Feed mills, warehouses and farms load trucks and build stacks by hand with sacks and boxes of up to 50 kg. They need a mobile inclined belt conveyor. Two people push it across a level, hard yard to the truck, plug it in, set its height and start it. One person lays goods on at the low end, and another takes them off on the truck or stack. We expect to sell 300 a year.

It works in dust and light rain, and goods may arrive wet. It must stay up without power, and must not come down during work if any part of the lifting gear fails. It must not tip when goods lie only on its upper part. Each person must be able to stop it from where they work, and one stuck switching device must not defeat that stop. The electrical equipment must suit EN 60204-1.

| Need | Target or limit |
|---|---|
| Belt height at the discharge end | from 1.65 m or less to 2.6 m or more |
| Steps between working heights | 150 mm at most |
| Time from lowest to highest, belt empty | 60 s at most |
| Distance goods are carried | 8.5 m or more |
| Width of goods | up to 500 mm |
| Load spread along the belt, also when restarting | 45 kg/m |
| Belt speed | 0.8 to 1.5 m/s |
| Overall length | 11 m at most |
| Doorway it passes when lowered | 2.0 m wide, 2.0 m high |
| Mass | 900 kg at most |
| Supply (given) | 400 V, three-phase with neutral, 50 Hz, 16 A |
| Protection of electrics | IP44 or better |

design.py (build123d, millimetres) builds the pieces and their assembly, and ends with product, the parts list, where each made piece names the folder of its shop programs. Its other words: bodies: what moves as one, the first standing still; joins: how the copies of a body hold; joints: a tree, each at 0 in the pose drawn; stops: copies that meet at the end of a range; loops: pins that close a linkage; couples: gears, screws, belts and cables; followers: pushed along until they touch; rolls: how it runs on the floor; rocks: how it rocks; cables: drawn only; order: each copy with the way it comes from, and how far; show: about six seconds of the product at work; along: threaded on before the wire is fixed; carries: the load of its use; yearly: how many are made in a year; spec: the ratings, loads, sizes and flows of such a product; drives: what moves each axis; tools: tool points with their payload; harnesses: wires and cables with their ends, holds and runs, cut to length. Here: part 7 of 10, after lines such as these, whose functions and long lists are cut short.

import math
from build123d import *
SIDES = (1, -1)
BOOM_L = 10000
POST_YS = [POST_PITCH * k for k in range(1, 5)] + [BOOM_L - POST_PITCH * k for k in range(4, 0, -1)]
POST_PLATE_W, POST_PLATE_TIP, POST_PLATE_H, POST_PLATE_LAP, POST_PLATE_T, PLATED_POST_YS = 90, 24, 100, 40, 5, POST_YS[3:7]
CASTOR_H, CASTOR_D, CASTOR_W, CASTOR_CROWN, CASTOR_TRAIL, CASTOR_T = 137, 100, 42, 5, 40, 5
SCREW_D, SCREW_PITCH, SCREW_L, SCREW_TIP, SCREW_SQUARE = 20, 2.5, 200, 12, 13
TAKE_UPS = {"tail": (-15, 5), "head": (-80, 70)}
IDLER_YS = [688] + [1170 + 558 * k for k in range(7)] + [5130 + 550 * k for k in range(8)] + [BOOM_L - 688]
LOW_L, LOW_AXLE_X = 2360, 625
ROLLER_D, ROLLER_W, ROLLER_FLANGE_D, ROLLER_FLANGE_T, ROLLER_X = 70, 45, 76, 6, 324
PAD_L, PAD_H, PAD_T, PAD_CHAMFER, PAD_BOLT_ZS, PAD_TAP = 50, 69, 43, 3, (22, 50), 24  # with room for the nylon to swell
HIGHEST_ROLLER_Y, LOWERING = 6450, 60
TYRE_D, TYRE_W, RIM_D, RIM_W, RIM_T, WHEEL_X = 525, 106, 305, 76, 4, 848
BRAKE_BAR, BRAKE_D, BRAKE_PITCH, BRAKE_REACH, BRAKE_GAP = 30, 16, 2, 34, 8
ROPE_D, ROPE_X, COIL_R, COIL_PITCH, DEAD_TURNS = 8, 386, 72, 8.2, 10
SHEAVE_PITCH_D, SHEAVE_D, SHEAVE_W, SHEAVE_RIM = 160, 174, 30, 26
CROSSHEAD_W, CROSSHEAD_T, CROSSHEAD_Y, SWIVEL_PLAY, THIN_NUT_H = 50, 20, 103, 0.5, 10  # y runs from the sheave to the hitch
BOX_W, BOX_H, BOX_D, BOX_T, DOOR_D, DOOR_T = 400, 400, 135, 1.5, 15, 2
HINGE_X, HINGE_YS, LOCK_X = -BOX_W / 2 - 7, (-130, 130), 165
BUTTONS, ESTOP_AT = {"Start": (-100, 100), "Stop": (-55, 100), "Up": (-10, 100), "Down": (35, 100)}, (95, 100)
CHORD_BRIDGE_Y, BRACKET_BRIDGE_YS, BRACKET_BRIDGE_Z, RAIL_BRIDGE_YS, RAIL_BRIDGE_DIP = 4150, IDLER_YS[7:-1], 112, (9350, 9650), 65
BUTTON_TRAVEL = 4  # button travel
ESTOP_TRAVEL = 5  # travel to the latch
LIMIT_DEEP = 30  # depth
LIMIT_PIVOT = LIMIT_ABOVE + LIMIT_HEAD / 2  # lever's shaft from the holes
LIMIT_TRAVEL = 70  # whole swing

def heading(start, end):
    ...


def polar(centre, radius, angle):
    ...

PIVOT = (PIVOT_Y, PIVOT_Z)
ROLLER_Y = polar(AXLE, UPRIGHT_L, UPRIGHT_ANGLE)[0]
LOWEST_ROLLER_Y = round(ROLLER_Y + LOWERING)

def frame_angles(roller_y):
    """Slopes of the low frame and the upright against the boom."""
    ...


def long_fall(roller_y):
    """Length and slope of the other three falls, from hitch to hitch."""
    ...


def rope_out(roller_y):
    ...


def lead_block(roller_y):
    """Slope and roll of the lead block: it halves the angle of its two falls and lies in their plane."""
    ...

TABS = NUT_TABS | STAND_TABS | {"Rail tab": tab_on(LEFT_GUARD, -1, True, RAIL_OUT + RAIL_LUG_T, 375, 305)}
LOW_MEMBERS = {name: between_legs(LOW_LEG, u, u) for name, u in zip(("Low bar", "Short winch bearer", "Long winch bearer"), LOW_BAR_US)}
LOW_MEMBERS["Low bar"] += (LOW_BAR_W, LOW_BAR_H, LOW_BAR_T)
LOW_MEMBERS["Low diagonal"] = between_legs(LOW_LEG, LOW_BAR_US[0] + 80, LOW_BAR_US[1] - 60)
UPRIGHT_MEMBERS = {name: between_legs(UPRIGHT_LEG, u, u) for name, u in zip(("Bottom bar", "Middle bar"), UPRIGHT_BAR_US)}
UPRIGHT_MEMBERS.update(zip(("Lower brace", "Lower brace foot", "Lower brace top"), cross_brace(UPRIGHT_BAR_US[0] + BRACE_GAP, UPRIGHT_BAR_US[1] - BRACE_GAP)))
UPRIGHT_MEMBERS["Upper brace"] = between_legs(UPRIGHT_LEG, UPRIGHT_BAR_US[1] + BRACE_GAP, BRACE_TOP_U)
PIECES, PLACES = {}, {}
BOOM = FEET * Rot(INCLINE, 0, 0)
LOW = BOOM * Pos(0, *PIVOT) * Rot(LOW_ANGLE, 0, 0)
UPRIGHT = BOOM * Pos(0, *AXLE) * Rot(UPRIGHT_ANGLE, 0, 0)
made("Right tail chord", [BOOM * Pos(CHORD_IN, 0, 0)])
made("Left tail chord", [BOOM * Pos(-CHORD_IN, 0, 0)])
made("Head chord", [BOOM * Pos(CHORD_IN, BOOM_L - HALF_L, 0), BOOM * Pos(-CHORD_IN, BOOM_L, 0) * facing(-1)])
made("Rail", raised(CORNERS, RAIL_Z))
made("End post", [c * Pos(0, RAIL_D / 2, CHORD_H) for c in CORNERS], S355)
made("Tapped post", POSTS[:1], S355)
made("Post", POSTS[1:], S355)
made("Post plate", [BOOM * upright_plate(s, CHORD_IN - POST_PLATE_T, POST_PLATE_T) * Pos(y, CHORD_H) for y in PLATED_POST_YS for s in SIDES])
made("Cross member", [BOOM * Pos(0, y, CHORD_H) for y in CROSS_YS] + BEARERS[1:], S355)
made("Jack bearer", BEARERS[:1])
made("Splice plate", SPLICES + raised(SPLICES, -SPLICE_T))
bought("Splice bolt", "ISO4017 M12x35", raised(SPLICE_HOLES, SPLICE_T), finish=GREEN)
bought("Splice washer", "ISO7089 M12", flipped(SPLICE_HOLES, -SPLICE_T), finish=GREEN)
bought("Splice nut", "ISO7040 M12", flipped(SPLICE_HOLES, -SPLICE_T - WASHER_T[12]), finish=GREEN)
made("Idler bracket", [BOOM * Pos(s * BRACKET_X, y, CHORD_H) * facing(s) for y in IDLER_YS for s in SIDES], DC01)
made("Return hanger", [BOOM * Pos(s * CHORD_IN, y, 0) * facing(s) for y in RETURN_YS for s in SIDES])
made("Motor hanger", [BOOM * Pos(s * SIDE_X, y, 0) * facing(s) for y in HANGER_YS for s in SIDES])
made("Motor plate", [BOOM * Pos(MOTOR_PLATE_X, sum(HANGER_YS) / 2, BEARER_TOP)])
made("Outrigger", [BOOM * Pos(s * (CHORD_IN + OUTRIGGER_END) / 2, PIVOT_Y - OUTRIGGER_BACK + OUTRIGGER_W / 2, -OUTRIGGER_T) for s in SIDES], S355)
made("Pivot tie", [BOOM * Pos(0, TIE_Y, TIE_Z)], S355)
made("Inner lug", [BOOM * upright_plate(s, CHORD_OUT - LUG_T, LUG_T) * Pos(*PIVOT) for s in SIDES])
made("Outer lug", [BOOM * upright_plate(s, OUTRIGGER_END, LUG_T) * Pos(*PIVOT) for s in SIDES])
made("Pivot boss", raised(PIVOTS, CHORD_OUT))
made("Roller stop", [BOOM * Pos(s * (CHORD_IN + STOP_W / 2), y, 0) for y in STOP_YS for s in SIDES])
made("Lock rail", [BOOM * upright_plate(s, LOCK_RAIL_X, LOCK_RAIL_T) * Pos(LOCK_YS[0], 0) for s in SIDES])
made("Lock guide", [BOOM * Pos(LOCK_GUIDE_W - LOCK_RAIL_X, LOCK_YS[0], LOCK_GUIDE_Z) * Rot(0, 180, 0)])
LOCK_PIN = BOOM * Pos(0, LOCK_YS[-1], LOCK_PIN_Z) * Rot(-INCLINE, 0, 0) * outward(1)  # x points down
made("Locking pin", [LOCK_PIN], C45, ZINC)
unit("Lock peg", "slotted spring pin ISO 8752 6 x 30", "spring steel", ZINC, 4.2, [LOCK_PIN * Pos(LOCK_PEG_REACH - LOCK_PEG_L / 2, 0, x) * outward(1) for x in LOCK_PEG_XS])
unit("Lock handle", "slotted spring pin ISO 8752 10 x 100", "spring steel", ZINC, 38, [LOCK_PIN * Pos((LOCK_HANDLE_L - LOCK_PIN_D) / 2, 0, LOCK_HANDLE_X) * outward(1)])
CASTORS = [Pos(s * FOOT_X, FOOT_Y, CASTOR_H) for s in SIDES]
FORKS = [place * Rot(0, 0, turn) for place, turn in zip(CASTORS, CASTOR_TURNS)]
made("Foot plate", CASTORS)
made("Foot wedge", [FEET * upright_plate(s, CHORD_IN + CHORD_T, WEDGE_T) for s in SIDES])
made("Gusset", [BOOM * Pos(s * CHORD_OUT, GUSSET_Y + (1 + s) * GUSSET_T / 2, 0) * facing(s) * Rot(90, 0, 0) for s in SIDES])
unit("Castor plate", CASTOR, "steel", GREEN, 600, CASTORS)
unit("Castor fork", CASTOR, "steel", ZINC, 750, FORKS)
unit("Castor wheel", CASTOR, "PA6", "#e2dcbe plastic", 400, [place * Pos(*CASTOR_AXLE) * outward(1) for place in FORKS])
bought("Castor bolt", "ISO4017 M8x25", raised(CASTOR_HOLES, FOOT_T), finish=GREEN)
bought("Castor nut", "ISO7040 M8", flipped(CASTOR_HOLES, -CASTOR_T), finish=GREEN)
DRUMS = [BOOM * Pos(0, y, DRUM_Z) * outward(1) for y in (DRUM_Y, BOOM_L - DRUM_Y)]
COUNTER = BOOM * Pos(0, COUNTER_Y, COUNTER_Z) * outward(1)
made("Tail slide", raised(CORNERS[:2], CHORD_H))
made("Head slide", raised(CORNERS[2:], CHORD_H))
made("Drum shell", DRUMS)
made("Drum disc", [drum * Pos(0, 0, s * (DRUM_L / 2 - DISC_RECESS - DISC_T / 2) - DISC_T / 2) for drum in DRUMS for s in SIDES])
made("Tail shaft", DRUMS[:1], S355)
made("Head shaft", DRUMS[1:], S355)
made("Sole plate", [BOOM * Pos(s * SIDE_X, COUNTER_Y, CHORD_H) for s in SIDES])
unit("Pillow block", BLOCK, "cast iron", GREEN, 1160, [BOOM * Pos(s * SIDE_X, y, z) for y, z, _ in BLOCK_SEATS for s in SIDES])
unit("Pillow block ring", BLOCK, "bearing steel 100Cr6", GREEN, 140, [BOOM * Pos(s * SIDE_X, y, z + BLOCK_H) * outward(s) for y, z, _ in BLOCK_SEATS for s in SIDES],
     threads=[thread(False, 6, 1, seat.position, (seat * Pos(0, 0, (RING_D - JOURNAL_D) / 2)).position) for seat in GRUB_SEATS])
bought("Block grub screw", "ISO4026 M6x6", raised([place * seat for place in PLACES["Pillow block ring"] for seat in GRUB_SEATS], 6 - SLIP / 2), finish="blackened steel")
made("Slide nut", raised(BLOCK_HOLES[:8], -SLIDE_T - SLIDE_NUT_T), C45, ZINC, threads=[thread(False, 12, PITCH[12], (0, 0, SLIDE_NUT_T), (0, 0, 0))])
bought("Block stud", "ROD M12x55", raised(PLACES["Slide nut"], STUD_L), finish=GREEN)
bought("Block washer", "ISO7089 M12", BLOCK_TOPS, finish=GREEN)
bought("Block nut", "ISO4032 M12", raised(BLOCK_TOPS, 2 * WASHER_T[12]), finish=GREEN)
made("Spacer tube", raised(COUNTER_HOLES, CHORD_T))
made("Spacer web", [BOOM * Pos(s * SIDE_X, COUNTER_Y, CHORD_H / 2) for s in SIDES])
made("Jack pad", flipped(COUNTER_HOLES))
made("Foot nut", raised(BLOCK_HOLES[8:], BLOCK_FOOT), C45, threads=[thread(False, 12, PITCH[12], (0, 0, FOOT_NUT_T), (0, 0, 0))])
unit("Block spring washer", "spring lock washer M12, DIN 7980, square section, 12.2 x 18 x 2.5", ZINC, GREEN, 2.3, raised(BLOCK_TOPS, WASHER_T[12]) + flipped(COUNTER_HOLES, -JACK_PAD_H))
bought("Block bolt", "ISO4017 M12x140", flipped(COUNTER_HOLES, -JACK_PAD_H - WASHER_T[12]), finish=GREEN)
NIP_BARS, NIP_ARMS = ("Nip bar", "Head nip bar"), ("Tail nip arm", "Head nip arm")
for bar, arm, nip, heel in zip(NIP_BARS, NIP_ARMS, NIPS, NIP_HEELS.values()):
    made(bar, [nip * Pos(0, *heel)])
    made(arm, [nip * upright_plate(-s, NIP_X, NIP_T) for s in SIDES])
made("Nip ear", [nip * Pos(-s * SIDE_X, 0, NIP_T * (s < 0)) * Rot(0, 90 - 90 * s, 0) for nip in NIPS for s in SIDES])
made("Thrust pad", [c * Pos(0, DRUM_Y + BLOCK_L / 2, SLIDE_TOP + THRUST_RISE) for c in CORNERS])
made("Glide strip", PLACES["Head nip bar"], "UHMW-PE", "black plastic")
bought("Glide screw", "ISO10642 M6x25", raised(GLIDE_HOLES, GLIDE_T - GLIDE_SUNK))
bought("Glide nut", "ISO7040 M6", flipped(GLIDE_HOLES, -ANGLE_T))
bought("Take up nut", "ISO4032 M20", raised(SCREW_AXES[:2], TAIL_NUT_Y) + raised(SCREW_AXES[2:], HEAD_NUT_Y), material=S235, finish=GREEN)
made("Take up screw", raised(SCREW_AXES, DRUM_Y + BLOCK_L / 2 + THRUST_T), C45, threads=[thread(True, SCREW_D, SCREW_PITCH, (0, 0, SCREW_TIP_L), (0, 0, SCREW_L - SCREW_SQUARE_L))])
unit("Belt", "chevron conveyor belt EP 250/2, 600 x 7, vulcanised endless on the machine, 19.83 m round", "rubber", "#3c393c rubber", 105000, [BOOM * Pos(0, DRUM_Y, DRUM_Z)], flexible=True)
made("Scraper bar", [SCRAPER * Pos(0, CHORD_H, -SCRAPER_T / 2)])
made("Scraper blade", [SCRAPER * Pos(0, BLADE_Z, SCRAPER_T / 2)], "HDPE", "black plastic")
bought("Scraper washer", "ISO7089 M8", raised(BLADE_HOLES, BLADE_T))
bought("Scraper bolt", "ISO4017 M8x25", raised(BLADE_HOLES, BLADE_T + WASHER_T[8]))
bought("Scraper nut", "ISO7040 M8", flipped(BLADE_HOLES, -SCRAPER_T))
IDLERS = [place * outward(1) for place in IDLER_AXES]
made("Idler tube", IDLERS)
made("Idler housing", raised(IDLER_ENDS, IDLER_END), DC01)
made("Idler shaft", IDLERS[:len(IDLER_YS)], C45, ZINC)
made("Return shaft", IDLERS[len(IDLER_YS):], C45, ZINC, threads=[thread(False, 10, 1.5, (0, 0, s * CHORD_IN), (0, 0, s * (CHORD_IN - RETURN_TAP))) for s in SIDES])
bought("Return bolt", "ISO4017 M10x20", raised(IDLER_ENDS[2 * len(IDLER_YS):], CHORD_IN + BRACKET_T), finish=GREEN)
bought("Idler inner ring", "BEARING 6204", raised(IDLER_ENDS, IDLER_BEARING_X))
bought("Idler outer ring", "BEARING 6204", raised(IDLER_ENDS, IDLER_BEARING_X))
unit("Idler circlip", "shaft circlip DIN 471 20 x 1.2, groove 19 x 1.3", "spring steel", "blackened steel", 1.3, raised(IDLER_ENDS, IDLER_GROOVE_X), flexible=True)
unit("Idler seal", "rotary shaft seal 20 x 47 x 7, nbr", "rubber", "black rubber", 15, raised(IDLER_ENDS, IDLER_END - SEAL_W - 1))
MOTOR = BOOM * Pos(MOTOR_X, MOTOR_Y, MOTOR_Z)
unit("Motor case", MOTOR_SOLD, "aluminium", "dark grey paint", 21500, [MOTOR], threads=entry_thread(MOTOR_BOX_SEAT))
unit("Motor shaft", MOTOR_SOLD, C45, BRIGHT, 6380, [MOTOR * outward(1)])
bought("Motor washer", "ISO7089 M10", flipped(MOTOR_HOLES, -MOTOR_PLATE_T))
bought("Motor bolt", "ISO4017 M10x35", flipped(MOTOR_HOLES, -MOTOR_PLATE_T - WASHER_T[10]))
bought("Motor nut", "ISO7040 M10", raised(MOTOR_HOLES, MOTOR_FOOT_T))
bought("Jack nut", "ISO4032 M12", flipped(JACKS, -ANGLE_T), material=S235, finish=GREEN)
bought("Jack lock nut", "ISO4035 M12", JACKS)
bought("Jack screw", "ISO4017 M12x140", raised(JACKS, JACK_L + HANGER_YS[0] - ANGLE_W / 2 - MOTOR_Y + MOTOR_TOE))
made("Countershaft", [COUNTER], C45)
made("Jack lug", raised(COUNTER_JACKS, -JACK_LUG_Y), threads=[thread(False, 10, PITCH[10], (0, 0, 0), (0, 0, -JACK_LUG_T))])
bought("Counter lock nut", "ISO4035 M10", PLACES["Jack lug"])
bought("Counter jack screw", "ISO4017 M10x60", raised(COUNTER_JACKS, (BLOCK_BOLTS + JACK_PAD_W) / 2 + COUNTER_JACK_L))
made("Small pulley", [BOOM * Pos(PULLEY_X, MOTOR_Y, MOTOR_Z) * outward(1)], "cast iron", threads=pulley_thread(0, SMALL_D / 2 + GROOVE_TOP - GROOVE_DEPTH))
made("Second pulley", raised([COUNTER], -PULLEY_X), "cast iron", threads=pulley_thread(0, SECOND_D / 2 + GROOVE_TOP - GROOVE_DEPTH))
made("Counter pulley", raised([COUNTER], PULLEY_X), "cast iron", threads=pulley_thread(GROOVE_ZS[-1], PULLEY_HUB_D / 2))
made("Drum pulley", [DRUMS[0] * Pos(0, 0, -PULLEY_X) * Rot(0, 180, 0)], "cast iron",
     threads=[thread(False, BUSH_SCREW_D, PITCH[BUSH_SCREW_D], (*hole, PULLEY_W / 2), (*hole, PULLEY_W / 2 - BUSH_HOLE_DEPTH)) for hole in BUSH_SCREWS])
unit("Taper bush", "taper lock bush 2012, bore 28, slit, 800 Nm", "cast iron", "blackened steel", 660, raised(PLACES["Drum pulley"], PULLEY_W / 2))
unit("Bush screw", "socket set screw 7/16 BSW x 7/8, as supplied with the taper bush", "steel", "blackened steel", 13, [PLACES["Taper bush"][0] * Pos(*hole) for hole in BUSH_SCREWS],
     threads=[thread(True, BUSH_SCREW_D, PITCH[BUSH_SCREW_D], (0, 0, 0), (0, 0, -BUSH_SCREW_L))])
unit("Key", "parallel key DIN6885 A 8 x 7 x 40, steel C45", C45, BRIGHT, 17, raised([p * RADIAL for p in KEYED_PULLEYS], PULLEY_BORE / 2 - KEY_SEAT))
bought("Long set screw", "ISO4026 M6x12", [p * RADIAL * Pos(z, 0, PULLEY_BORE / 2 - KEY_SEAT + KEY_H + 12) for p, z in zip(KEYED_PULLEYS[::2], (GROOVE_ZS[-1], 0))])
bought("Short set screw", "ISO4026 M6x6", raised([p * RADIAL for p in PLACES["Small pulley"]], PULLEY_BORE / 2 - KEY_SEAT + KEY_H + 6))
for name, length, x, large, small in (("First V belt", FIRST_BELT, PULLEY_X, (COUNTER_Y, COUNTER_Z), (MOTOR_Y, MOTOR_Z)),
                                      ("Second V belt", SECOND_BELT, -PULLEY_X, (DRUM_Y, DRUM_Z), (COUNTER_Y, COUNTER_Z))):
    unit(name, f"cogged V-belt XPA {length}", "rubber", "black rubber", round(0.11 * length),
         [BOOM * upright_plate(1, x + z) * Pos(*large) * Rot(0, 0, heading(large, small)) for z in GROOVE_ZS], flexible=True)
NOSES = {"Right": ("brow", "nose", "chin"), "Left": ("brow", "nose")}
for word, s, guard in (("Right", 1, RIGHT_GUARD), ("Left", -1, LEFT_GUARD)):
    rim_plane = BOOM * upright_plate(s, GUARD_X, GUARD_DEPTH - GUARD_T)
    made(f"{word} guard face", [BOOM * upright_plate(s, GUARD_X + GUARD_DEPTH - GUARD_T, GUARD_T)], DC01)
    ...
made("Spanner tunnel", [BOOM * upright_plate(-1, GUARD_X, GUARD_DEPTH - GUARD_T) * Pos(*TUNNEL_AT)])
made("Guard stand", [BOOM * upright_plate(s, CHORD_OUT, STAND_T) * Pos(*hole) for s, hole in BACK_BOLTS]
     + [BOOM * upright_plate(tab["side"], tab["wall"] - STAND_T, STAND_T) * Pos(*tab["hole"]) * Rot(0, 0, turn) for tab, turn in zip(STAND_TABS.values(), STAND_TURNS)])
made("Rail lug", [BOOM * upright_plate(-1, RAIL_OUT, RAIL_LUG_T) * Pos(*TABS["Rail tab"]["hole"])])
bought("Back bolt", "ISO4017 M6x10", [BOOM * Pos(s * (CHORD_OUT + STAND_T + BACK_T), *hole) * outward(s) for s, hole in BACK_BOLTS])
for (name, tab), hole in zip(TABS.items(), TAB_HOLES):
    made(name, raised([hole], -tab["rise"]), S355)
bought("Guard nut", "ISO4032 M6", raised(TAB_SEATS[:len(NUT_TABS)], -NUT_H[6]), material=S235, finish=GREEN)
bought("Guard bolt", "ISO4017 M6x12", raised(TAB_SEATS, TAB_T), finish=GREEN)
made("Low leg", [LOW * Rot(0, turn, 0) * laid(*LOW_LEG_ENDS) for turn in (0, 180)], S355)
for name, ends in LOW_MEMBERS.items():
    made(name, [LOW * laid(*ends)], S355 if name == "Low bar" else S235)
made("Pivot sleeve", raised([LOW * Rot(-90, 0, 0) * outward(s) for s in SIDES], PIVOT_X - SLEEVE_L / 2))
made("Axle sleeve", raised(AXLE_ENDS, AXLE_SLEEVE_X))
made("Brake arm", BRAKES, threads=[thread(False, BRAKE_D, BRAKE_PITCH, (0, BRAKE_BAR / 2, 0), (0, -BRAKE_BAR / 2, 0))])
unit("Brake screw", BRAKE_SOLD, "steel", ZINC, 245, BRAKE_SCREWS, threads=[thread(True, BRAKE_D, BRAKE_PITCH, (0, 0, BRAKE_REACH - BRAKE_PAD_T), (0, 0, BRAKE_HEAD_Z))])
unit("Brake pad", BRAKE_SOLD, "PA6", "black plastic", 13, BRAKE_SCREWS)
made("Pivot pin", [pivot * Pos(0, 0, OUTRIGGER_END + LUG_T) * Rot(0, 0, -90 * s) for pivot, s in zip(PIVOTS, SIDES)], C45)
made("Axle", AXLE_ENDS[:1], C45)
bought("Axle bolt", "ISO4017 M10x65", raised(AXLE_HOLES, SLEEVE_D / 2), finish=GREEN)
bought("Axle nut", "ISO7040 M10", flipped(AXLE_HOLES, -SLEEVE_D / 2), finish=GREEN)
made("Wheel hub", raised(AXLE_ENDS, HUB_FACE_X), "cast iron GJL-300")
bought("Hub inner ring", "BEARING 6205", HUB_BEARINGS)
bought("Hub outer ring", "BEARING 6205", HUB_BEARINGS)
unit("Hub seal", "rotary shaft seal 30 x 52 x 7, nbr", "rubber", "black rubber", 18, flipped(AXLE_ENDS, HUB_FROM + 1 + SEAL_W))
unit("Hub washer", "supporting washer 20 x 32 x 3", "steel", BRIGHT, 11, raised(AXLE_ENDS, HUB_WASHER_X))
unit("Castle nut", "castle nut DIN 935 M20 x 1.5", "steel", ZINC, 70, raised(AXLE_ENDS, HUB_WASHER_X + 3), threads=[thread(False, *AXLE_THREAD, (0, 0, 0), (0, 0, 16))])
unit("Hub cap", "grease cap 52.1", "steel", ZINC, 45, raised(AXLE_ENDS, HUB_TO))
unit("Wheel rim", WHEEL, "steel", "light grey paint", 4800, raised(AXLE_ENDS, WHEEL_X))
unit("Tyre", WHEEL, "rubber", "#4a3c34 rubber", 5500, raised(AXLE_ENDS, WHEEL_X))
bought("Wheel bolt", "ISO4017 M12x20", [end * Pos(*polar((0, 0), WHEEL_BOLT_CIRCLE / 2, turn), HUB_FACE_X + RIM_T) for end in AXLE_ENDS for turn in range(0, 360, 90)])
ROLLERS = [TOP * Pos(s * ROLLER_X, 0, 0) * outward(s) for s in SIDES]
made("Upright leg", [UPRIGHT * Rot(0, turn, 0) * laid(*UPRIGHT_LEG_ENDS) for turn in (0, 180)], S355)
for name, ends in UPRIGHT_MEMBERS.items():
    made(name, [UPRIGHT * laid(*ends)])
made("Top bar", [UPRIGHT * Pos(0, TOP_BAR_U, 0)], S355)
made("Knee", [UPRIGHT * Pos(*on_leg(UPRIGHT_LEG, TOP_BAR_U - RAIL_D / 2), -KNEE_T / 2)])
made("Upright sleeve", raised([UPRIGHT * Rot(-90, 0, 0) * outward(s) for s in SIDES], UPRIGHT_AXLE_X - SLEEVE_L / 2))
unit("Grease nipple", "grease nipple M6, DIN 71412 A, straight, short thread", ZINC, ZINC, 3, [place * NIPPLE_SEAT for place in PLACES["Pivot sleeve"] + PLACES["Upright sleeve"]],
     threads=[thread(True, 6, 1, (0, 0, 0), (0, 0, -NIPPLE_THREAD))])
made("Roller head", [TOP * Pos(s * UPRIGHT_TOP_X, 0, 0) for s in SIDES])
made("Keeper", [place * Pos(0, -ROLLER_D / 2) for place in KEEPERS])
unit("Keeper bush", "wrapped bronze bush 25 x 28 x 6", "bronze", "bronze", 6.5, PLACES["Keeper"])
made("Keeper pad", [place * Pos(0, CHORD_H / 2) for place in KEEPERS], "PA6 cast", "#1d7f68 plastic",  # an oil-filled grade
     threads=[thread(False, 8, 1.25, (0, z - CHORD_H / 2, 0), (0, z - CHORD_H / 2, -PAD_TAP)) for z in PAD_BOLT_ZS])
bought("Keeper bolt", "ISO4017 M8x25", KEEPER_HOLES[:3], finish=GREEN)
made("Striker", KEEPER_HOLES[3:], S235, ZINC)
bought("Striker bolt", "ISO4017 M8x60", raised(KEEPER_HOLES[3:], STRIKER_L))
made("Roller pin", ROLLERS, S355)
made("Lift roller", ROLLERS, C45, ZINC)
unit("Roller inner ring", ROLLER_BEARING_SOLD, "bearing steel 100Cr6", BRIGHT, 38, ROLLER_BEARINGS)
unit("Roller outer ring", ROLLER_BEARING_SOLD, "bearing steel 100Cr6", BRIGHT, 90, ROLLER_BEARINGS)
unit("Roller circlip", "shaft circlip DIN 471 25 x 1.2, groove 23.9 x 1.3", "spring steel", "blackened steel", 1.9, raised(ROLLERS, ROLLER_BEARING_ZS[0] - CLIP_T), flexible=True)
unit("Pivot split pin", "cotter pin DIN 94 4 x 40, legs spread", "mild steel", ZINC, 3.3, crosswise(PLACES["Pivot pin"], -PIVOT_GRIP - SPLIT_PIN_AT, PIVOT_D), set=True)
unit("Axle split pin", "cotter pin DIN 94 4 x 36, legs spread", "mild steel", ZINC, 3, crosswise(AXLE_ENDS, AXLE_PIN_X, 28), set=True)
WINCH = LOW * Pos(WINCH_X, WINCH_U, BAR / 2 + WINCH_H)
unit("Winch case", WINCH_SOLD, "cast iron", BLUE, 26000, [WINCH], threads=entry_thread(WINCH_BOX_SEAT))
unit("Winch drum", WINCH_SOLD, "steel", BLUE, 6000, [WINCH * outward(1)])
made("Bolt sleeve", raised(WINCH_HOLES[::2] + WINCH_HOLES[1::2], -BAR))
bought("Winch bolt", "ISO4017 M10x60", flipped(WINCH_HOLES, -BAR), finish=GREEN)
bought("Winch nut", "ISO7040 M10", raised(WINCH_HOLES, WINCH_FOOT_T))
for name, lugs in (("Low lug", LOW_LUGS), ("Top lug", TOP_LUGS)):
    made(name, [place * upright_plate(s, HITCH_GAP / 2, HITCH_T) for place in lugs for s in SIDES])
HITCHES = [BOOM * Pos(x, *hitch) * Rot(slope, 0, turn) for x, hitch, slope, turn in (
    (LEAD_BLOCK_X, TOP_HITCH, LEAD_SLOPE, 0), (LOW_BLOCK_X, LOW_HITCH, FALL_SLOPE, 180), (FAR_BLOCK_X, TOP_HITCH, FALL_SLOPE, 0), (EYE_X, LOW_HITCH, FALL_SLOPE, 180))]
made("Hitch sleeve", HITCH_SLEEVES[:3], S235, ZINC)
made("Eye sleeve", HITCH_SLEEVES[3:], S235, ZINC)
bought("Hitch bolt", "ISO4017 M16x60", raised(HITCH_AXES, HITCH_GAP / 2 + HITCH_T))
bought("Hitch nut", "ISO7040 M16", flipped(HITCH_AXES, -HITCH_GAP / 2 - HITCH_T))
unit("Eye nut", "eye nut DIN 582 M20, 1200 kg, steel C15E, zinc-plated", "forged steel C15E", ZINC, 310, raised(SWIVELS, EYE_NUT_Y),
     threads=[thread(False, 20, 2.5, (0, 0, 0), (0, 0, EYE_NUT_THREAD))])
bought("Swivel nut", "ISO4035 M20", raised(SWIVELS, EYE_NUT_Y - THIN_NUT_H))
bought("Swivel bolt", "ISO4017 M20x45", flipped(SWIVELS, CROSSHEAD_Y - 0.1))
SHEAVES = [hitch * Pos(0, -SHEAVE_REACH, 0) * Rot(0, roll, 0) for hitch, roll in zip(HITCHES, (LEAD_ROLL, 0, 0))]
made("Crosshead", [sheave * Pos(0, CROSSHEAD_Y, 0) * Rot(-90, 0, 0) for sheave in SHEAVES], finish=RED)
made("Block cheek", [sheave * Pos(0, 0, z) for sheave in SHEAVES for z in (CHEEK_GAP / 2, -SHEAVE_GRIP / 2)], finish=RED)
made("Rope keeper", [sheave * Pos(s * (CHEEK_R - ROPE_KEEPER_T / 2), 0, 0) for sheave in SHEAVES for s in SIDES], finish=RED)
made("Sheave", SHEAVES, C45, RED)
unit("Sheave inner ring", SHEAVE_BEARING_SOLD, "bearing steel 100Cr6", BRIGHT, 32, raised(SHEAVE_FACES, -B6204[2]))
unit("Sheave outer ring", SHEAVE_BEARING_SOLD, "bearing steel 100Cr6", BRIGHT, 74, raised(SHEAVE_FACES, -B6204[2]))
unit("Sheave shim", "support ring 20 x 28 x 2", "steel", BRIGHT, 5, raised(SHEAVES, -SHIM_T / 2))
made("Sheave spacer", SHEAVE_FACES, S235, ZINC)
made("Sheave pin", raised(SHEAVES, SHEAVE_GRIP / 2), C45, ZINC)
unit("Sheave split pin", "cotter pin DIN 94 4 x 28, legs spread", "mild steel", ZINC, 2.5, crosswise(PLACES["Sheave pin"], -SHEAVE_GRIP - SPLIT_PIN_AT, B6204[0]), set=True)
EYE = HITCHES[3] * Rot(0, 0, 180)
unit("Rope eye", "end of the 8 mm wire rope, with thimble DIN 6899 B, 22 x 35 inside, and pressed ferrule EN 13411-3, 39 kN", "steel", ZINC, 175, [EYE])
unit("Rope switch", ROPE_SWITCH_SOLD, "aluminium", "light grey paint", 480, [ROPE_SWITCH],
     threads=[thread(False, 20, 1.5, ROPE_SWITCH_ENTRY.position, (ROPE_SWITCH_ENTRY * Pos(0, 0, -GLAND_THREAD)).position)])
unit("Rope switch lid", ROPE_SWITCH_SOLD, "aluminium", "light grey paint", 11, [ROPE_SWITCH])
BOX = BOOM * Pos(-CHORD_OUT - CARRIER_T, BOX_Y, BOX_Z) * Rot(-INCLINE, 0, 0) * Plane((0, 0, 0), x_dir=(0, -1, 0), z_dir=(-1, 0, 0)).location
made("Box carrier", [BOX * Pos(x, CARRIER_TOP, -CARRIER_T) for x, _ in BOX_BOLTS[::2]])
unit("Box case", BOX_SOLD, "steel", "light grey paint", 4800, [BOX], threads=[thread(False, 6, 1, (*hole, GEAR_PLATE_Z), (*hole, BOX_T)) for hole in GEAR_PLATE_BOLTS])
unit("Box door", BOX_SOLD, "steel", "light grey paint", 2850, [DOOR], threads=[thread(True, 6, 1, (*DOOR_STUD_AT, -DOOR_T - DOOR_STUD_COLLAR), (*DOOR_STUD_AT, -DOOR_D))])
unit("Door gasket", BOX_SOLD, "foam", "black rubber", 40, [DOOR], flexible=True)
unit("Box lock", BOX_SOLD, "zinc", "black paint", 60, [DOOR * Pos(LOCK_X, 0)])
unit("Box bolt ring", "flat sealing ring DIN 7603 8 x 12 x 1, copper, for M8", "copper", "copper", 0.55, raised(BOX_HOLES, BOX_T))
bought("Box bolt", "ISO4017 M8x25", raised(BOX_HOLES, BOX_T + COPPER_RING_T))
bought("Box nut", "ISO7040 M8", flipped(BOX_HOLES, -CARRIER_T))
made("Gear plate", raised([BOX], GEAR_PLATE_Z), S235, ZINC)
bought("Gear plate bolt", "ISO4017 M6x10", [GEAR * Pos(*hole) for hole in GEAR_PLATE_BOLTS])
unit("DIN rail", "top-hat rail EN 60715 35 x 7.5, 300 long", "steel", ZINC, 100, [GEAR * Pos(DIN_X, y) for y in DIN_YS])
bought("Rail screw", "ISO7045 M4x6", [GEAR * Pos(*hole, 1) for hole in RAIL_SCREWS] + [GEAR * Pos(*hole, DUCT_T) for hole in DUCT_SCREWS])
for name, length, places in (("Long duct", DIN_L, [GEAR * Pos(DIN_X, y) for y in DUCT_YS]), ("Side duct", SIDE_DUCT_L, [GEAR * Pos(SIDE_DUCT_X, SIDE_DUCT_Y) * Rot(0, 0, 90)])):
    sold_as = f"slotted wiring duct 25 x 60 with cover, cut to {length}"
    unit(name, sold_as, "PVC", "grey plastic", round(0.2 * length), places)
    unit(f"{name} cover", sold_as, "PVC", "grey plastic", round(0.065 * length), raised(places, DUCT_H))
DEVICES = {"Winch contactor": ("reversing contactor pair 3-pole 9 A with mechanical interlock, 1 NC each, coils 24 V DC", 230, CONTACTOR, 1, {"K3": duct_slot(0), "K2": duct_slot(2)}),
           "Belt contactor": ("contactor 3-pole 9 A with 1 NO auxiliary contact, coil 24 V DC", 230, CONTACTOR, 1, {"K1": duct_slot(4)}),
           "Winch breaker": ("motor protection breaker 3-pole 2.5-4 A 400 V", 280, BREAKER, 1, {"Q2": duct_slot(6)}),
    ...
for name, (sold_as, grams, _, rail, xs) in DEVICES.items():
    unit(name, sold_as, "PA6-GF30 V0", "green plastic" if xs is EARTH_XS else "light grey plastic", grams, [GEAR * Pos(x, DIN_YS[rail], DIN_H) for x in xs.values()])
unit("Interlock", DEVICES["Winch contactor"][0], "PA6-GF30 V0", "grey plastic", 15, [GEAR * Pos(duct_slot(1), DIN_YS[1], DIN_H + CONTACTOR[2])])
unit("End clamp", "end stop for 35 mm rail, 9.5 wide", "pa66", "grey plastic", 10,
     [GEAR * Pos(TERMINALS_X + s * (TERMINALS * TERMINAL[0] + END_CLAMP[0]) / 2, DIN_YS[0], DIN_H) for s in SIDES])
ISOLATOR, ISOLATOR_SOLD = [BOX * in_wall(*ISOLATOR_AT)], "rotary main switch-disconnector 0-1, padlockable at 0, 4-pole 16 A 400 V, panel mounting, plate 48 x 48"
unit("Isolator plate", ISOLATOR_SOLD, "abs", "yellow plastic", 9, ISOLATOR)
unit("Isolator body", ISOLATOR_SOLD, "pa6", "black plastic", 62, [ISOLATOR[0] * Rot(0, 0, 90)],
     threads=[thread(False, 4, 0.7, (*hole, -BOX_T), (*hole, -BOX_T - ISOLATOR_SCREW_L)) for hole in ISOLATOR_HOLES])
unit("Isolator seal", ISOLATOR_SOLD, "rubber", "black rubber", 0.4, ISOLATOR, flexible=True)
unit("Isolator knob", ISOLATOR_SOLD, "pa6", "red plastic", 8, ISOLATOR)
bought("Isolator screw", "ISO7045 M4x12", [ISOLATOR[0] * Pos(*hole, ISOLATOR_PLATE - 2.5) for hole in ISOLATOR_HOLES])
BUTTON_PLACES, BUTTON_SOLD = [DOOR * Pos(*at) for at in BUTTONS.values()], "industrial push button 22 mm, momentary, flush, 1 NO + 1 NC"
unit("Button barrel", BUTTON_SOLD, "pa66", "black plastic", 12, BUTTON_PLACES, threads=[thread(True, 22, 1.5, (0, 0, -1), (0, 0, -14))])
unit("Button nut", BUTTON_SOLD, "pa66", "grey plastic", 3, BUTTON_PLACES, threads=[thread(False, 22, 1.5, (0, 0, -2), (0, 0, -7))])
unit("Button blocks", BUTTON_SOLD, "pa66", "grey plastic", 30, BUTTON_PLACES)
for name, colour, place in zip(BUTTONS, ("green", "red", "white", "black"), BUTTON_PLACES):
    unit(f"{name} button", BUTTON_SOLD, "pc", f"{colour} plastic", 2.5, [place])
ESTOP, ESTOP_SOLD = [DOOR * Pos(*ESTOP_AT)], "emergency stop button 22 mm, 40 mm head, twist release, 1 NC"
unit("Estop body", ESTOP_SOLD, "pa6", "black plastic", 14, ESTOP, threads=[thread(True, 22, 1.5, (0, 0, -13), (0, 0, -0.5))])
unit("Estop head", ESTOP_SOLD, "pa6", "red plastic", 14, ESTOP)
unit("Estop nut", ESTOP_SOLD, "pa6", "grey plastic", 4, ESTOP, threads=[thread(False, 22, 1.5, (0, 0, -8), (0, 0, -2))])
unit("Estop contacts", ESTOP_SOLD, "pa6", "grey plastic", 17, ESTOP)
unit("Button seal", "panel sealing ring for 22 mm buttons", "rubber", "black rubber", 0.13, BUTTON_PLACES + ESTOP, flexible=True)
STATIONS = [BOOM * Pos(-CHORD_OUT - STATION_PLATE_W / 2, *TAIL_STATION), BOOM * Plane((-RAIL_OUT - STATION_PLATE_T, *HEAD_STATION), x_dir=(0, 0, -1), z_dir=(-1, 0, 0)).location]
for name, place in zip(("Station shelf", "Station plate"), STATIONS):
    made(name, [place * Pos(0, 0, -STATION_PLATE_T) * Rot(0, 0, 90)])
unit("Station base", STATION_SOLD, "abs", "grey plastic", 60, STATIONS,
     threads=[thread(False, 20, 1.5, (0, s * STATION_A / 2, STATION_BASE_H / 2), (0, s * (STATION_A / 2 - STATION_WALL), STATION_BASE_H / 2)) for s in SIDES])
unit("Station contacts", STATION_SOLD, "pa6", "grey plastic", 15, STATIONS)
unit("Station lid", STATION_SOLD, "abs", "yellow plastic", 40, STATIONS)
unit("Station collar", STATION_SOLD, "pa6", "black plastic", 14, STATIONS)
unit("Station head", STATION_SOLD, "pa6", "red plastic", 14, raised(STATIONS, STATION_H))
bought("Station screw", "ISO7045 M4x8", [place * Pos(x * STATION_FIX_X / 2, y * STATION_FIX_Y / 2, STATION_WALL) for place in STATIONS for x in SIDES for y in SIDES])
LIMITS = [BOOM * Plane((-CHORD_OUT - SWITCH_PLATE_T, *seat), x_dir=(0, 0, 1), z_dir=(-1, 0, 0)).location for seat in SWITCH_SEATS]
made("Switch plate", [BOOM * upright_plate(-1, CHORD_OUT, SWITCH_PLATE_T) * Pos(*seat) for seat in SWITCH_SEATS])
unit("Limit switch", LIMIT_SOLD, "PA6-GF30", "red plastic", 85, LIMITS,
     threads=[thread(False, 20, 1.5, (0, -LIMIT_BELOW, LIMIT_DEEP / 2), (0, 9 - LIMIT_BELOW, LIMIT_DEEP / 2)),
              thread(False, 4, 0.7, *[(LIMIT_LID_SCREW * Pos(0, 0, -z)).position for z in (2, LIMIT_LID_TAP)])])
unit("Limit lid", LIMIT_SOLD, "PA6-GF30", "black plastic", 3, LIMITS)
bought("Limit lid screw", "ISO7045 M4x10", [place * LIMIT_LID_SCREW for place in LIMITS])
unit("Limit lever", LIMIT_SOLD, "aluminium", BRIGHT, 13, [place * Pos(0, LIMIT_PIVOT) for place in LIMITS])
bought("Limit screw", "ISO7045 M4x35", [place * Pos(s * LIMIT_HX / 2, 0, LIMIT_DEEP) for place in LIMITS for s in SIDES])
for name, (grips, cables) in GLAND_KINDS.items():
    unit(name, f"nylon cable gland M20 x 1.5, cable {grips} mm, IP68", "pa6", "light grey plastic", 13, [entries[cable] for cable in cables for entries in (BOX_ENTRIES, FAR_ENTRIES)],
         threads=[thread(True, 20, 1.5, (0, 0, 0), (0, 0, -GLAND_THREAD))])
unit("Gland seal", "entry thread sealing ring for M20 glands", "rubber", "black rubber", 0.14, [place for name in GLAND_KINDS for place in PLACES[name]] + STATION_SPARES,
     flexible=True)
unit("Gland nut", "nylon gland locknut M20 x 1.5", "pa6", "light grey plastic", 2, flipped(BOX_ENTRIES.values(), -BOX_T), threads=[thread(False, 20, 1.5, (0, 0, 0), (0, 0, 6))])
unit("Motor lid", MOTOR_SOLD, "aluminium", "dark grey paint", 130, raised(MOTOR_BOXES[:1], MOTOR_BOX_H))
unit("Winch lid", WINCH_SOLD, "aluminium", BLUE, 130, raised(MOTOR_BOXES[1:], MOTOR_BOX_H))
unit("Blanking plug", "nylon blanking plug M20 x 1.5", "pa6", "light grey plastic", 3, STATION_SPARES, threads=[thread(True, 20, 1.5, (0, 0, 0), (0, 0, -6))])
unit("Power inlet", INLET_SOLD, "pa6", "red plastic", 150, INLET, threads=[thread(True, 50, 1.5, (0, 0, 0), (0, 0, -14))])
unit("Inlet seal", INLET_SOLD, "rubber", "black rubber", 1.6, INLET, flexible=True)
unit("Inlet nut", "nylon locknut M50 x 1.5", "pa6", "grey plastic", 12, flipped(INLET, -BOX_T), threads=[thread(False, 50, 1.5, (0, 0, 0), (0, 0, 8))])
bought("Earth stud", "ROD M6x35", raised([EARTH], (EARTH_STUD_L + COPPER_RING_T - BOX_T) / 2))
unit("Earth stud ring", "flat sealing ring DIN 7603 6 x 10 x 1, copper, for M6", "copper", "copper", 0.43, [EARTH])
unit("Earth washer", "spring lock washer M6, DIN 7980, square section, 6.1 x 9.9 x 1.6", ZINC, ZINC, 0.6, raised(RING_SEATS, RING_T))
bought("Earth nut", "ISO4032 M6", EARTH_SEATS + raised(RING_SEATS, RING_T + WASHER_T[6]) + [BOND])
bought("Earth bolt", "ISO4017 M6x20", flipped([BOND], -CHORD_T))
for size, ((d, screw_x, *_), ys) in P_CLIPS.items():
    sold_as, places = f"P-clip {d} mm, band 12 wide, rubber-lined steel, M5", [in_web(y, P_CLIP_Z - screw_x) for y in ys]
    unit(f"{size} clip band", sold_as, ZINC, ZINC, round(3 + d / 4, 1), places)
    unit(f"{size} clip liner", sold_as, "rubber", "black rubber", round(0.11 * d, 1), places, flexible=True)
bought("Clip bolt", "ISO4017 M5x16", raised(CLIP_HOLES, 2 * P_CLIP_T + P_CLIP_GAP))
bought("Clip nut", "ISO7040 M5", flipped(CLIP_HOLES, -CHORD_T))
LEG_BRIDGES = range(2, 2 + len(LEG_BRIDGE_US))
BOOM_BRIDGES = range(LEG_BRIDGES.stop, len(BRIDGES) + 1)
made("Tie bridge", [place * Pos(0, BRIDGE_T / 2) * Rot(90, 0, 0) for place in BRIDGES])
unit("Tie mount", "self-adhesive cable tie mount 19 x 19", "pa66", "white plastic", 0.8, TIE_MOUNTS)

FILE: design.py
def n(name, *numbers):
    """Those copies of a piece, or all of them."""
    return [f"{name}-{k}" for k in numbers or range(1, len(PLACES[name]) + 1)]


def every(*names):
    return [copy for name in names for copy in n(name)]


def pair(name, k):
    return n(name, 2 * k - 1, 2 * k)


def four(name, k):
    return n(name, *range(4 * k - 3, 4 * k + 1))


def at(place, *point):
    return [round(v, 3) for v in (place * Pos(*point or (0, 0, 0))).position]


def way(place, *vector):
    return [round(v, 6) for v in (place * Pos(*vector)).position - place.position]


ACROSS, BACK, AHEAD, ASTERN, PLUMB = [1, 0, 0], [-1, 0, 0], [0, 1, 0], [0, -1, 0], [0, 0, -1]
ALONG, UP, DOWN = way(BOOM, 0, 1, 0), way(BOOM, 0, 0, 1), way(BOOM, 0, 0, -1)
HANDS = ((1, 1), (2, -1))  # a copy's number and its side
IDLER_NUMBERS = range(1, len(IDLERS) + 1)
IDLER_SHAFTS = every("Idler shaft", "Return shaft")
CHORDS = every("Right tail chord", "Left tail chord", "Head chord")
RAILS = n("Rail")
SLIDES = every("Tail slide", "Head slide")
MOTOR_BEARERS = ["Jack bearer-1", "Cross member-9"]


def quarter(k, *names):
    """The copies that stand on one of the four chords."""
    return [copy for name in names for copy, place in zip(n(name), PLACES[name])
            if (place.position.X < 0) + 2 * ((BOOM.inverse() * place).position.Y > BOOM_L / 2) == k]


def take_up(k):
    clamps = [copy for name in ("Slide nut", "Block stud", "Block washer", "Block spring washer", "Block nut") for copy in four(name, k)]
    return pair("Pillow block", k) + clamps + every(NIP_BARS[k - 1], NIP_ARMS[k - 1]) + pair("Nip ear", k) + pair("Thrust pad", k)


def block_rings(k):
    return pair("Pillow block ring", k) + four("Block grub screw", k)


def rings(word, k):
    return n(f"{word} inner ring", k) + n(f"{word} outer ring", k)


# ---- Joins
# Welds are MAG: butt seams at the rails' mitres and between the guards' strips, fillets elsewhere.
# The lock rails and their guide, the slides and the rims of the guards are stitched, 40 in every 160.
# Bolts, studs and set screws in tapped metal get thread-locking compound, which also seals the earth stud.
joins = []


def join(how, firsts, seconds):
    joins.extend([a, b, how] for a in firsts for b in seconds)


def join_each(how, firsts, seconds):
    """Shares the first copies out evenly among the second."""
    joins.extend([a, seconds[k * len(seconds) // len(firsts)], how] for k, a in enumerate(firsts))


for k in range(4):
    uprights = quarter(k, "Tapped post", "Post", "End post") + n("Splice plate", k + 1)
    join("weld", uprights, [CHORDS[k], RAILS[k]])
    join("weld", quarter(k, "Idler bracket", "Return hanger", "Motor hanger", "Outrigger", "Roller stop", "Lock rail", "Sole plate", "Jack lug", "Post plate", "Switch plate")
         + [SLIDES[k]] + four("Cross member", k // 2 + 1), [CHORDS[k]])
    join("weld", quarter(k, "Roller stop"), quarter(k, "Lock rail"))
join_each("weld", n("Take up nut"), SLIDES)
join_each("weld", n("Motor hanger"), MOTOR_BEARERS)
join("weld", n("Motor plate"), MOTOR_BEARERS)
join("weld", n("Jack nut"), n("Jack bearer"))
join_each("weld", n("Spacer tube"), n("Spacer web"))
join("weld", n("Lock guide"), ["Lock rail-2"])
join_each("weld", n("Post plate"), [post for k, post in enumerate(every("Tapped post", "Post")) if POST_YS[k // 2] in PLATED_POST_YS])
for others in (every(*NIP_BARS), n("Nip ear")):
    join_each("weld", every(*NIP_ARMS), others)
for k in range(1, len(SHEAVES) + 1):
    join("weld", pair("Rope keeper", k), pair("Block cheek", k))
join("weld", n("Scraper bar"), CHORDS[:2])
join("weld", n("Pivot tie"), every("Outrigger", "Inner lug"))
join_each("weld", n("Guard stand"), [CHORDS[0], "Motor hanger-1", CHORDS[1], CHORDS[1], CHORDS[0], "Motor hanger-1", CHORDS[1]])
join_each("weld", n("Guard nut"), ["Tapped post-1", *CHORDS[:2]])
join("weld", n("Rail lug"), [RAILS[1]])
join_each("weld", n("Gusset"), pair("End post", 1))
join("weld", n("Box carrier"), n("Left tail chord"))
join_each("weld", every("Station shelf", "Station plate"), ["Post-1", "End post-4"])
for name in ("Foot wedge", "Gusset"):
    join_each("weld", n(name), CHORDS[:2])
for first, second in (("Gusset", "Foot plate"), ("Foot wedge", "Foot plate"), ("Inner lug", "Outrigger"), ("Outer lug", "Outrigger"), ("Pivot boss", "Inner lug"), ("Drum disc", "Drum shell"),
                      ("Idler housing", "Idler tube"), ("Pivot sleeve", "Low leg"), ("Axle sleeve", "Low leg"), ("Brake arm", "Low leg"), ("Upright sleeve", "Upright leg"),
                      ("Roller head", "Upright leg"), ("Roller pin", "Roller head"), ("Top lug", "Top bar"), ("Knee", "Top bar"), ("Knee", "Upright leg"),
                      ("Low lug", "Low bar"), ("Block cheek", "Crosshead"), ("Thrust pad", "Nip ear")):
    join_each("weld", n(first), n(second))
join_each("weld", n("Drum disc"), every("Tail shaft", "Head shaft"))
GUARD_TABS = {word: [name for name, tab in TABS.items() if tab["side"] == s] for word, s in zip(NOSES, SIDES)}
for word, tabs in GUARD_TABS.items():
    rim = every(*[f"{word} guard {strip}" for strip in (*NOSES[word], "skirt", "top")])
    join("weld", rim, n(f"{word} guard face"))
    join_each("weld", rim, rim[1:] + rim[:1])
    for name in tabs:
        join("weld", n(name), [rim[-1] if TABS[name]["upper"] else rim[-2]])
join("weld", n("Spanner tunnel"), n("Left guard face"))
join("weld", every(*LOW_MEMBERS), n("Low leg"))
join_each("weld", n("Bolt sleeve"), every("Short winch bearer", "Long winch bearer"))
join("weld", n("Tie bridge")[:1], ["Motor hanger-2"])
join("weld", n("Tie bridge", *LEG_BRIDGES), ["Low leg-2"])
join_each("weld", n("Tie bridge", *BOOM_BRIDGES), [CHORDS[1], *[f"Idler bracket-{2 * IDLER_YS.index(y) + 2}" for y in BRACKET_BRIDGE_YS], RAILS[3], RAILS[3]])
join("weld", every("Bottom bar", "Middle bar", "Top bar", "Lower brace", "Upper brace"), n("Upright leg"))
join("weld", n("Lower brace foot"), ["Upright leg-2", "Lower brace-1"])

join("weld", n("Lower brace top"), ["Upright leg-1", "Lower brace-1"])
for first, second in (("Idler outer ring", "Idler housing"), ("Idler seal", "Idler housing"), ("Hub outer ring", "Wheel hub"), ("Hub seal", "Wheel hub"),
                      ("Hub cap", "Wheel hub"), ("Roller outer ring", "Lift roller"), ("Sheave outer ring", "Sheave"), ("Keeper bush", "Keeper"),
                      ("Lock peg", "Locking pin"), ("Lock handle", "Locking pin")):
    join_each("press", n(first), n(second))
join_each("snap", n("Idler circlip"), IDLER_SHAFTS)
join_each("snap", n("Roller circlip"), n("Roller pin"))
join_each("snap", n("Brake pad"), n("Brake screw"))
join("clamp", n("Rope switch"), n("Rope eye"))
join("clamp", n("Taper bush"), every("Tail shaft", "Drum pulley"))
for name, (*_, rail, _) in DEVICES.items():
    join("snap", n(name), n("DIN rail", rail + 1))
join("snap", n("End clamp"), n("DIN rail", 1))
join("glue", n("Tie mount")[:1], n("Box case"))
join("glue", n("Tie mount")[1:], n("Box door"))

# ---- Bodies and joints
bodies, joints = {"boom": CHORDS}, []


def moving(name, members, on, place, axis, kind="hinge", **words):
    bodies[name] = members
    joints.append({"name": words.pop("joint", name), "type": kind, "on": on, "moves": name, "at": at(place), "axis": axis, **words})


def lift_at(roller_y):
    return round(ROLLER_Y - roller_y, 2)


def raised_to(roller_y):
    low = frame_angles(roller_y)[0]
    axle = at(BOOM, 0, *polar(PIVOT, LOW_L, low))[1:]
    tip = math.degrees(math.asin((TYRE_D - CASTOR_D) / 2 / math.dist(TIPS_ABOUT, axle))) - heading(TIPS_ABOUT, axle)
    rolled = round(math.degrees(2 * (roller_y - ROLLER_Y) / ROLLER_D))
    swung = {joint: round(angle - tackle_angles(ROLLER_Y)[joint], 1) for joint, angle in tackle_angles(roller_y).items()}
    return {"lift": lift_at(roller_y), "rock": round(tip, 3), "right lift roller": rolled, "left lift roller": rolled, **swung}


def tackle_angles(roller_y):
    """How the taut rope sets the hitches and the lead block, and how far it has turned the sheaves."""
    (low, upright), (length, slope), (lead_slope, roll) = frame_angles(roller_y), long_fall(roller_y), lead_block(roller_y)
    turned = -math.degrees(2 * length / SHEAVE_PITCH_D)
    return {"lead hitch": lead_slope - upright, "lead block": roll, "low hitch": slope - low, "far hitch": slope - upright, "rope eye": slope - low,
            "lead sheave": -3 * turned, "low sheave": 2 * turned, "far sheave": -turned}


TIPS_ABOUT = at(PLACES["Castor wheel"][1])[1:]
LIFT = [lift_at(LOWEST_ROLLER_Y), lift_at(HIGHEST_ROLLER_Y)]
ROPE_TAKEN = rope_out(LOWEST_ROLLER_Y) - rope_out(HIGHEST_ROLLER_Y)
WINCH_RATIO = math.degrees(ROPE_TAKEN / COIL_R) / (frame_angles(LOWEST_ROLLER_Y)[0] - frame_angles(HIGHEST_ROLLER_Y)[0])
ROPE_PER_LIFT = ROPE_TAKEN / (LIFT[1] - LIFT[0])

DOWNHILL = way(BOOM, 0, -1, 0)
TAIL_TURNS, HEAD_TURNS = ([360 * mm / SCREW_PITCH for mm in travel] for travel in TAKE_UPS.values())
moving("tail take-up", take_up(1), "boom", DRUMS[0], DOWNHILL, "slide", range=list(TAKE_UPS["tail"]),
       after={"right tail screw": TAIL_TURNS[0], "left tail screw": TAIL_TURNS[0]}, holds_by=["Slide nut-1", "Tail slide-1"])
moving("head take-up", take_up(2) + every("Glide strip", "Glide screw", "Glide nut"), "boom", DRUMS[1], ALONG, "slide", range=list(TAKE_UPS["head"]))
for k, (name, axis, turns, first) in enumerate((("right tail screw", DOWNHILL, TAIL_TURNS, {"tail take-up": TAKE_UPS["tail"][1]}),
                                                ("left tail screw", DOWNHILL, TAIL_TURNS, {"tail take-up": TAKE_UPS["tail"][1]}),
                                                ("right head screw", ALONG, HEAD_TURNS, {"left head screw": HEAD_TURNS[0]}),
                                                ("left head screw", ALONG, HEAD_TURNS, {"right head screw": HEAD_TURNS[1]}))):
    moving(name, n("Take up screw", k + 1), "boom", PLACES["Take up nut"][k], axis, "screw", pitch=SCREW_PITCH, range=turns, after=first)
moving("tail drum", ["Drum shell-1", "Key-2", *every("Tail shaft", "Drum pulley", "Taper bush", "Bush screw"), *pair("Drum disc", 1), *block_rings(1)], "tail take-up", DRUMS[0], BACK)
moving("head drum", ["Drum shell-2", "Head shaft-1", *pair("Drum disc", 2), *block_rings(2)], "head take-up", DRUMS[1], BACK)
moving("countershaft", [*every("Countershaft", "Counter pulley", "Second pulley", "Long set screw"), *n("Key", 1, 3), *block_rings(3)], "boom", COUNTER, BACK)
moving("motor", ["Motor shaft-1", "Small pulley-1", "Short set screw-1"], "boom", MOTOR, BACK)
for k in IDLER_NUMBERS:
    moving(f"idler {k}", n("Idler tube", k) + pair("Idler housing", k) + pair("Idler outer ring", k) + pair("Idler seal", k), "boom", IDLERS[k - 1], BACK)
HITCH_PINS = [list(pin) for pin in zip(every("Hitch sleeve", "Eye sleeve"), n("Hitch bolt"), n("Hitch nut"))]
moving("low frame", every("Low leg", *LOW_MEMBERS, "Brake arm", "Pivot sleeve", "Axle sleeve", "Axle", "Axle bolt", "Axle nut", "Hub inner ring", "Hub washer", "Castle nut",
                          "Axle split pin", "Winch case", "Winch lid", "Bolt sleeve", "Winch bolt", "Winch nut", "Low lug")
       + HITCH_PINS[1] + HITCH_PINS[3] + pair("Grease nipple", 1) + ["Power gland-4", "Gland seal-4"] + n("Tie bridge", *LEG_BRIDGES), "boom", LOW, BACK)
moving("upright", every("Upright leg", *UPRIGHT_MEMBERS, "Top bar", "Top lug", "Knee", "Upright sleeve", "Roller head", "Roller pin", "Roller inner ring", "Roller circlip")
       + HITCH_PINS[0] + HITCH_PINS[2] + pair("Grease nipple", 2), "low frame", UPRIGHT, ACROSS)
moving("winch drum", n("Winch drum"), "low frame", WINCH, BACK)
moving("locking pin", every("Locking pin", "Lock peg", "Lock handle"), "boom", LOCK_PIN, ACROSS, slack=True)  # with its handle up it also pulls out, to go into another hole
moving("rope eye", every("Rope eye", "Rope switch", "Rope switch lid") + ["Control gland-8", "Gland seal-12"], "low frame", EYE, ACROSS, slack=True)
TACKLE = {"lead": "upright", "low": "low frame", "far": "upright"}
for k, (word, frame) in enumerate(TACKLE.items(), 1):
    sheave = SHEAVES[k - 1]
    moving(f"{word} hitch", [f"{name}-{k}" for name in ("Eye nut", "Swivel nut", "Swivel bolt")], frame, HITCHES[k - 1], ACROSS, slack=True)
    moving(f"{word} block", [f"{name}-{k}" for name in ("Crosshead", "Sheave pin", "Sheave split pin", "Sheave shim")]
           + [copy for name in ("Block cheek", "Rope keeper", "Sheave inner ring", "Sheave spacer") for copy in pair(name, k)],
           f"{word} hitch", sheave * Pos(0, CROSSHEAD_Y + CROSSHEAD_T / 2, 0), way(sheave, 0, 1, 0), slack=True)
    moving(f"{word} sheave", n("Sheave", k) + pair("Sheave outer ring", k), f"{word} block", sheave, way(sheave, 0, 0, 1))
KEEPER_BOLTS = pair("Keeper bolt", 1), ["Keeper bolt-3", *every("Striker", "Striker bolt")]
for (k, s), word in zip(HANDS, ("right", "left")):
    moving(f"{word} wheel", [f"{name}-{k}" for name in ("Tyre", "Wheel rim", "Wheel hub", "Hub seal", "Hub cap")] + pair("Hub outer ring", k) + four("Wheel bolt", k),
           "low frame", PLACES["Tyre"][k - 1], BACK)
    moving(f"{word} brake", n("Brake screw", k) + n("Brake pad", k), "low frame", PLACES["Brake screw"][k - 1], way(LOW, 0, 1, 0), "screw",
           pitch=BRAKE_PITCH, range=[0, 360 * BRAKE_GAP / BRAKE_PITCH])
    moving(f"{word} keeper", n("Keeper", k) + n("Keeper bush", k) + n("Keeper pad", k) + KEEPER_BOLTS[k - 1], "boom", PLACES["Keeper pad"][k - 1] * Pos(0, 0, -PAD_T / 2), DOWNHILL, "slide",
           joint="lift" if s > 0 else "left keeper", range=LIFT)
    moving(f"{word} lift roller", n("Lift roller", k) + pair("Roller outer ring", k), "upright", ROLLERS[k - 1] * Pos(0, 0, ROLLER_W / 2), ACROSS)
    moving(f"{word} castor", n("Castor fork", k), "boom", CASTORS[k - 1], [0, 0, 1])
    moving(f"{word} castor wheel", n("Castor wheel", k), f"{word} castor", PLACES["Castor wheel"][k - 1], way(FORKS[k - 1], -1, 0, 0))
DOOR_FITTINGS = ("Door gasket", "Button seal", "Button barrel", "Button nut", "Button blocks", "Estop body", "Estop nut", "Estop contacts")
moving("door", every("Box door", *DOOR_FITTINGS) + n("Tie mount")[1:] + ["Earth washer-3", "Earth nut-5"], "boom", BOX * Pos(HINGE_X, 0, BOX_D + 7), PLUMB,
       range=[0, 110], after={"door lock": 90}, holds_by="hand")
moving("door lock", n("Box lock"), "door", PLACES["Box lock"][0], BACK, range=[0, 90], holds_by=["Box lock-1", "Box door-1"])
moving("main switch", n("Isolator knob"), "boom", ISOLATOR[0], AHEAD, range=[0, 60])
moving("emergency stop", n("Estop head"), "door", ESTOP[0], ACROSS, "slide", range=[0, ESTOP_TRAVEL])
for k, end in enumerate(("tail", "head")):
    moving(f"{end} emergency stop", n("Station head", k + 1), "boom", STATIONS[k], way(STATIONS[k], 0, 0, -1), "slide", range=[0, ESTOP_TRAVEL])
for name, place in zip(BUTTONS, BUTTON_PLACES):
    moving(f"{name.lower()} button", n(f"{name} button"), "door", place, ACROSS, "slide", range=[0, BUTTON_TRAVEL])
for k, (name, axis) in enumerate((("upper limit", BACK), ("lower limit", ACROSS))):
    moving(name, n("Limit lever", k + 1), "boom", LIMITS[k] * Pos(0, LIMIT_PIVOT, LIMIT_DEEP / 2), axis, range=[0, LIMIT_TRAVEL])

couples = [
    {"follows": "countershaft", "drive": "tail drum", "between": ["Second pulley-1", "Drum pulley-1"], "belt": "Second V belt-2"},
    {"follows": "motor", "drive": "countershaft", "between": ["Small pulley-1", "Counter pulley-1"], "belt": "First V belt-2"},
    {"follows": "head drum", "drive": "tail drum", "between": ["Drum shell-2", "Drum shell-1"], "belt": "Belt-1"},
    *[{"follows": f"idler {k}", "drive": "tail drum", "between": [f"Idler tube-{k}", "Drum shell-1"], "belt": "Belt-1", "crossed": k > len(IDLER_YS)} for k in IDLER_NUMBERS],
    # The rope winds on the drum; the ratio is a mean, and runs from 71 at the lowest setting to 344 at the highest
    {"follows": "winch drum", "drive": "low frame", "ratio": round(WINCH_RATIO, 1), "cable": True},
]


# ---- Order of assembly. Each weldment is painted after its last weld.


def put(members, direction=None, travel=100, **words):
    return {"put": members, **({"from": direction, "travel": travel} if direction else {}), **words}


def group(name, *steps):
    return {"group": name, "steps": list(steps)}


def moves(frame, *vectors):
    return [way(frame, *vector) for vector in vectors]


def from_sides(travel, *names, first=1):
    """The right copies come from the right, then the left ones from the left."""
    return [put([f"{name}-{first + k - 1}" for name in names], [s, 0, 0], travel) for k, s in HANDS]


def sideways(members, *first):
    """The right half of the copies, then the left: each comes in from its side and makes that last move."""
    half = len(members) // 2
    return [put(members[i * half:(i + 1) * half], path=moves(BOOM, first, (150 * s, 0, 0))) for i, s in enumerate(SIDES)]


def along_own_axes(name, *numbers, travel=20):
    return [put([copy], way(PLACES[name][int(copy.rpartition("-")[2]) - 1], 0, 0, 1), travel) for copy in n(name, *numbers)]


def block_steps(k):
    """Two pillow blocks go onto their shaft and are locked."""
    screws = zip(four("Block grub screw", k), PLACES["Block grub screw"][4 * k - 4:], (1, 1, -1, -1))
    return [*from_sides(200, "Pillow block", "Pillow block ring", first=2 * k - 1), *[put([copy], path=[way(place, 0, 0, 6), [150 * s, 0, 0]]) for copy, place, s in screws]]


def nut_steps(k):
    return [step for name in ("Block washer", "Block spring washer", "Block nut") for step in sideways(four(name, k), 0, 0, 30)]
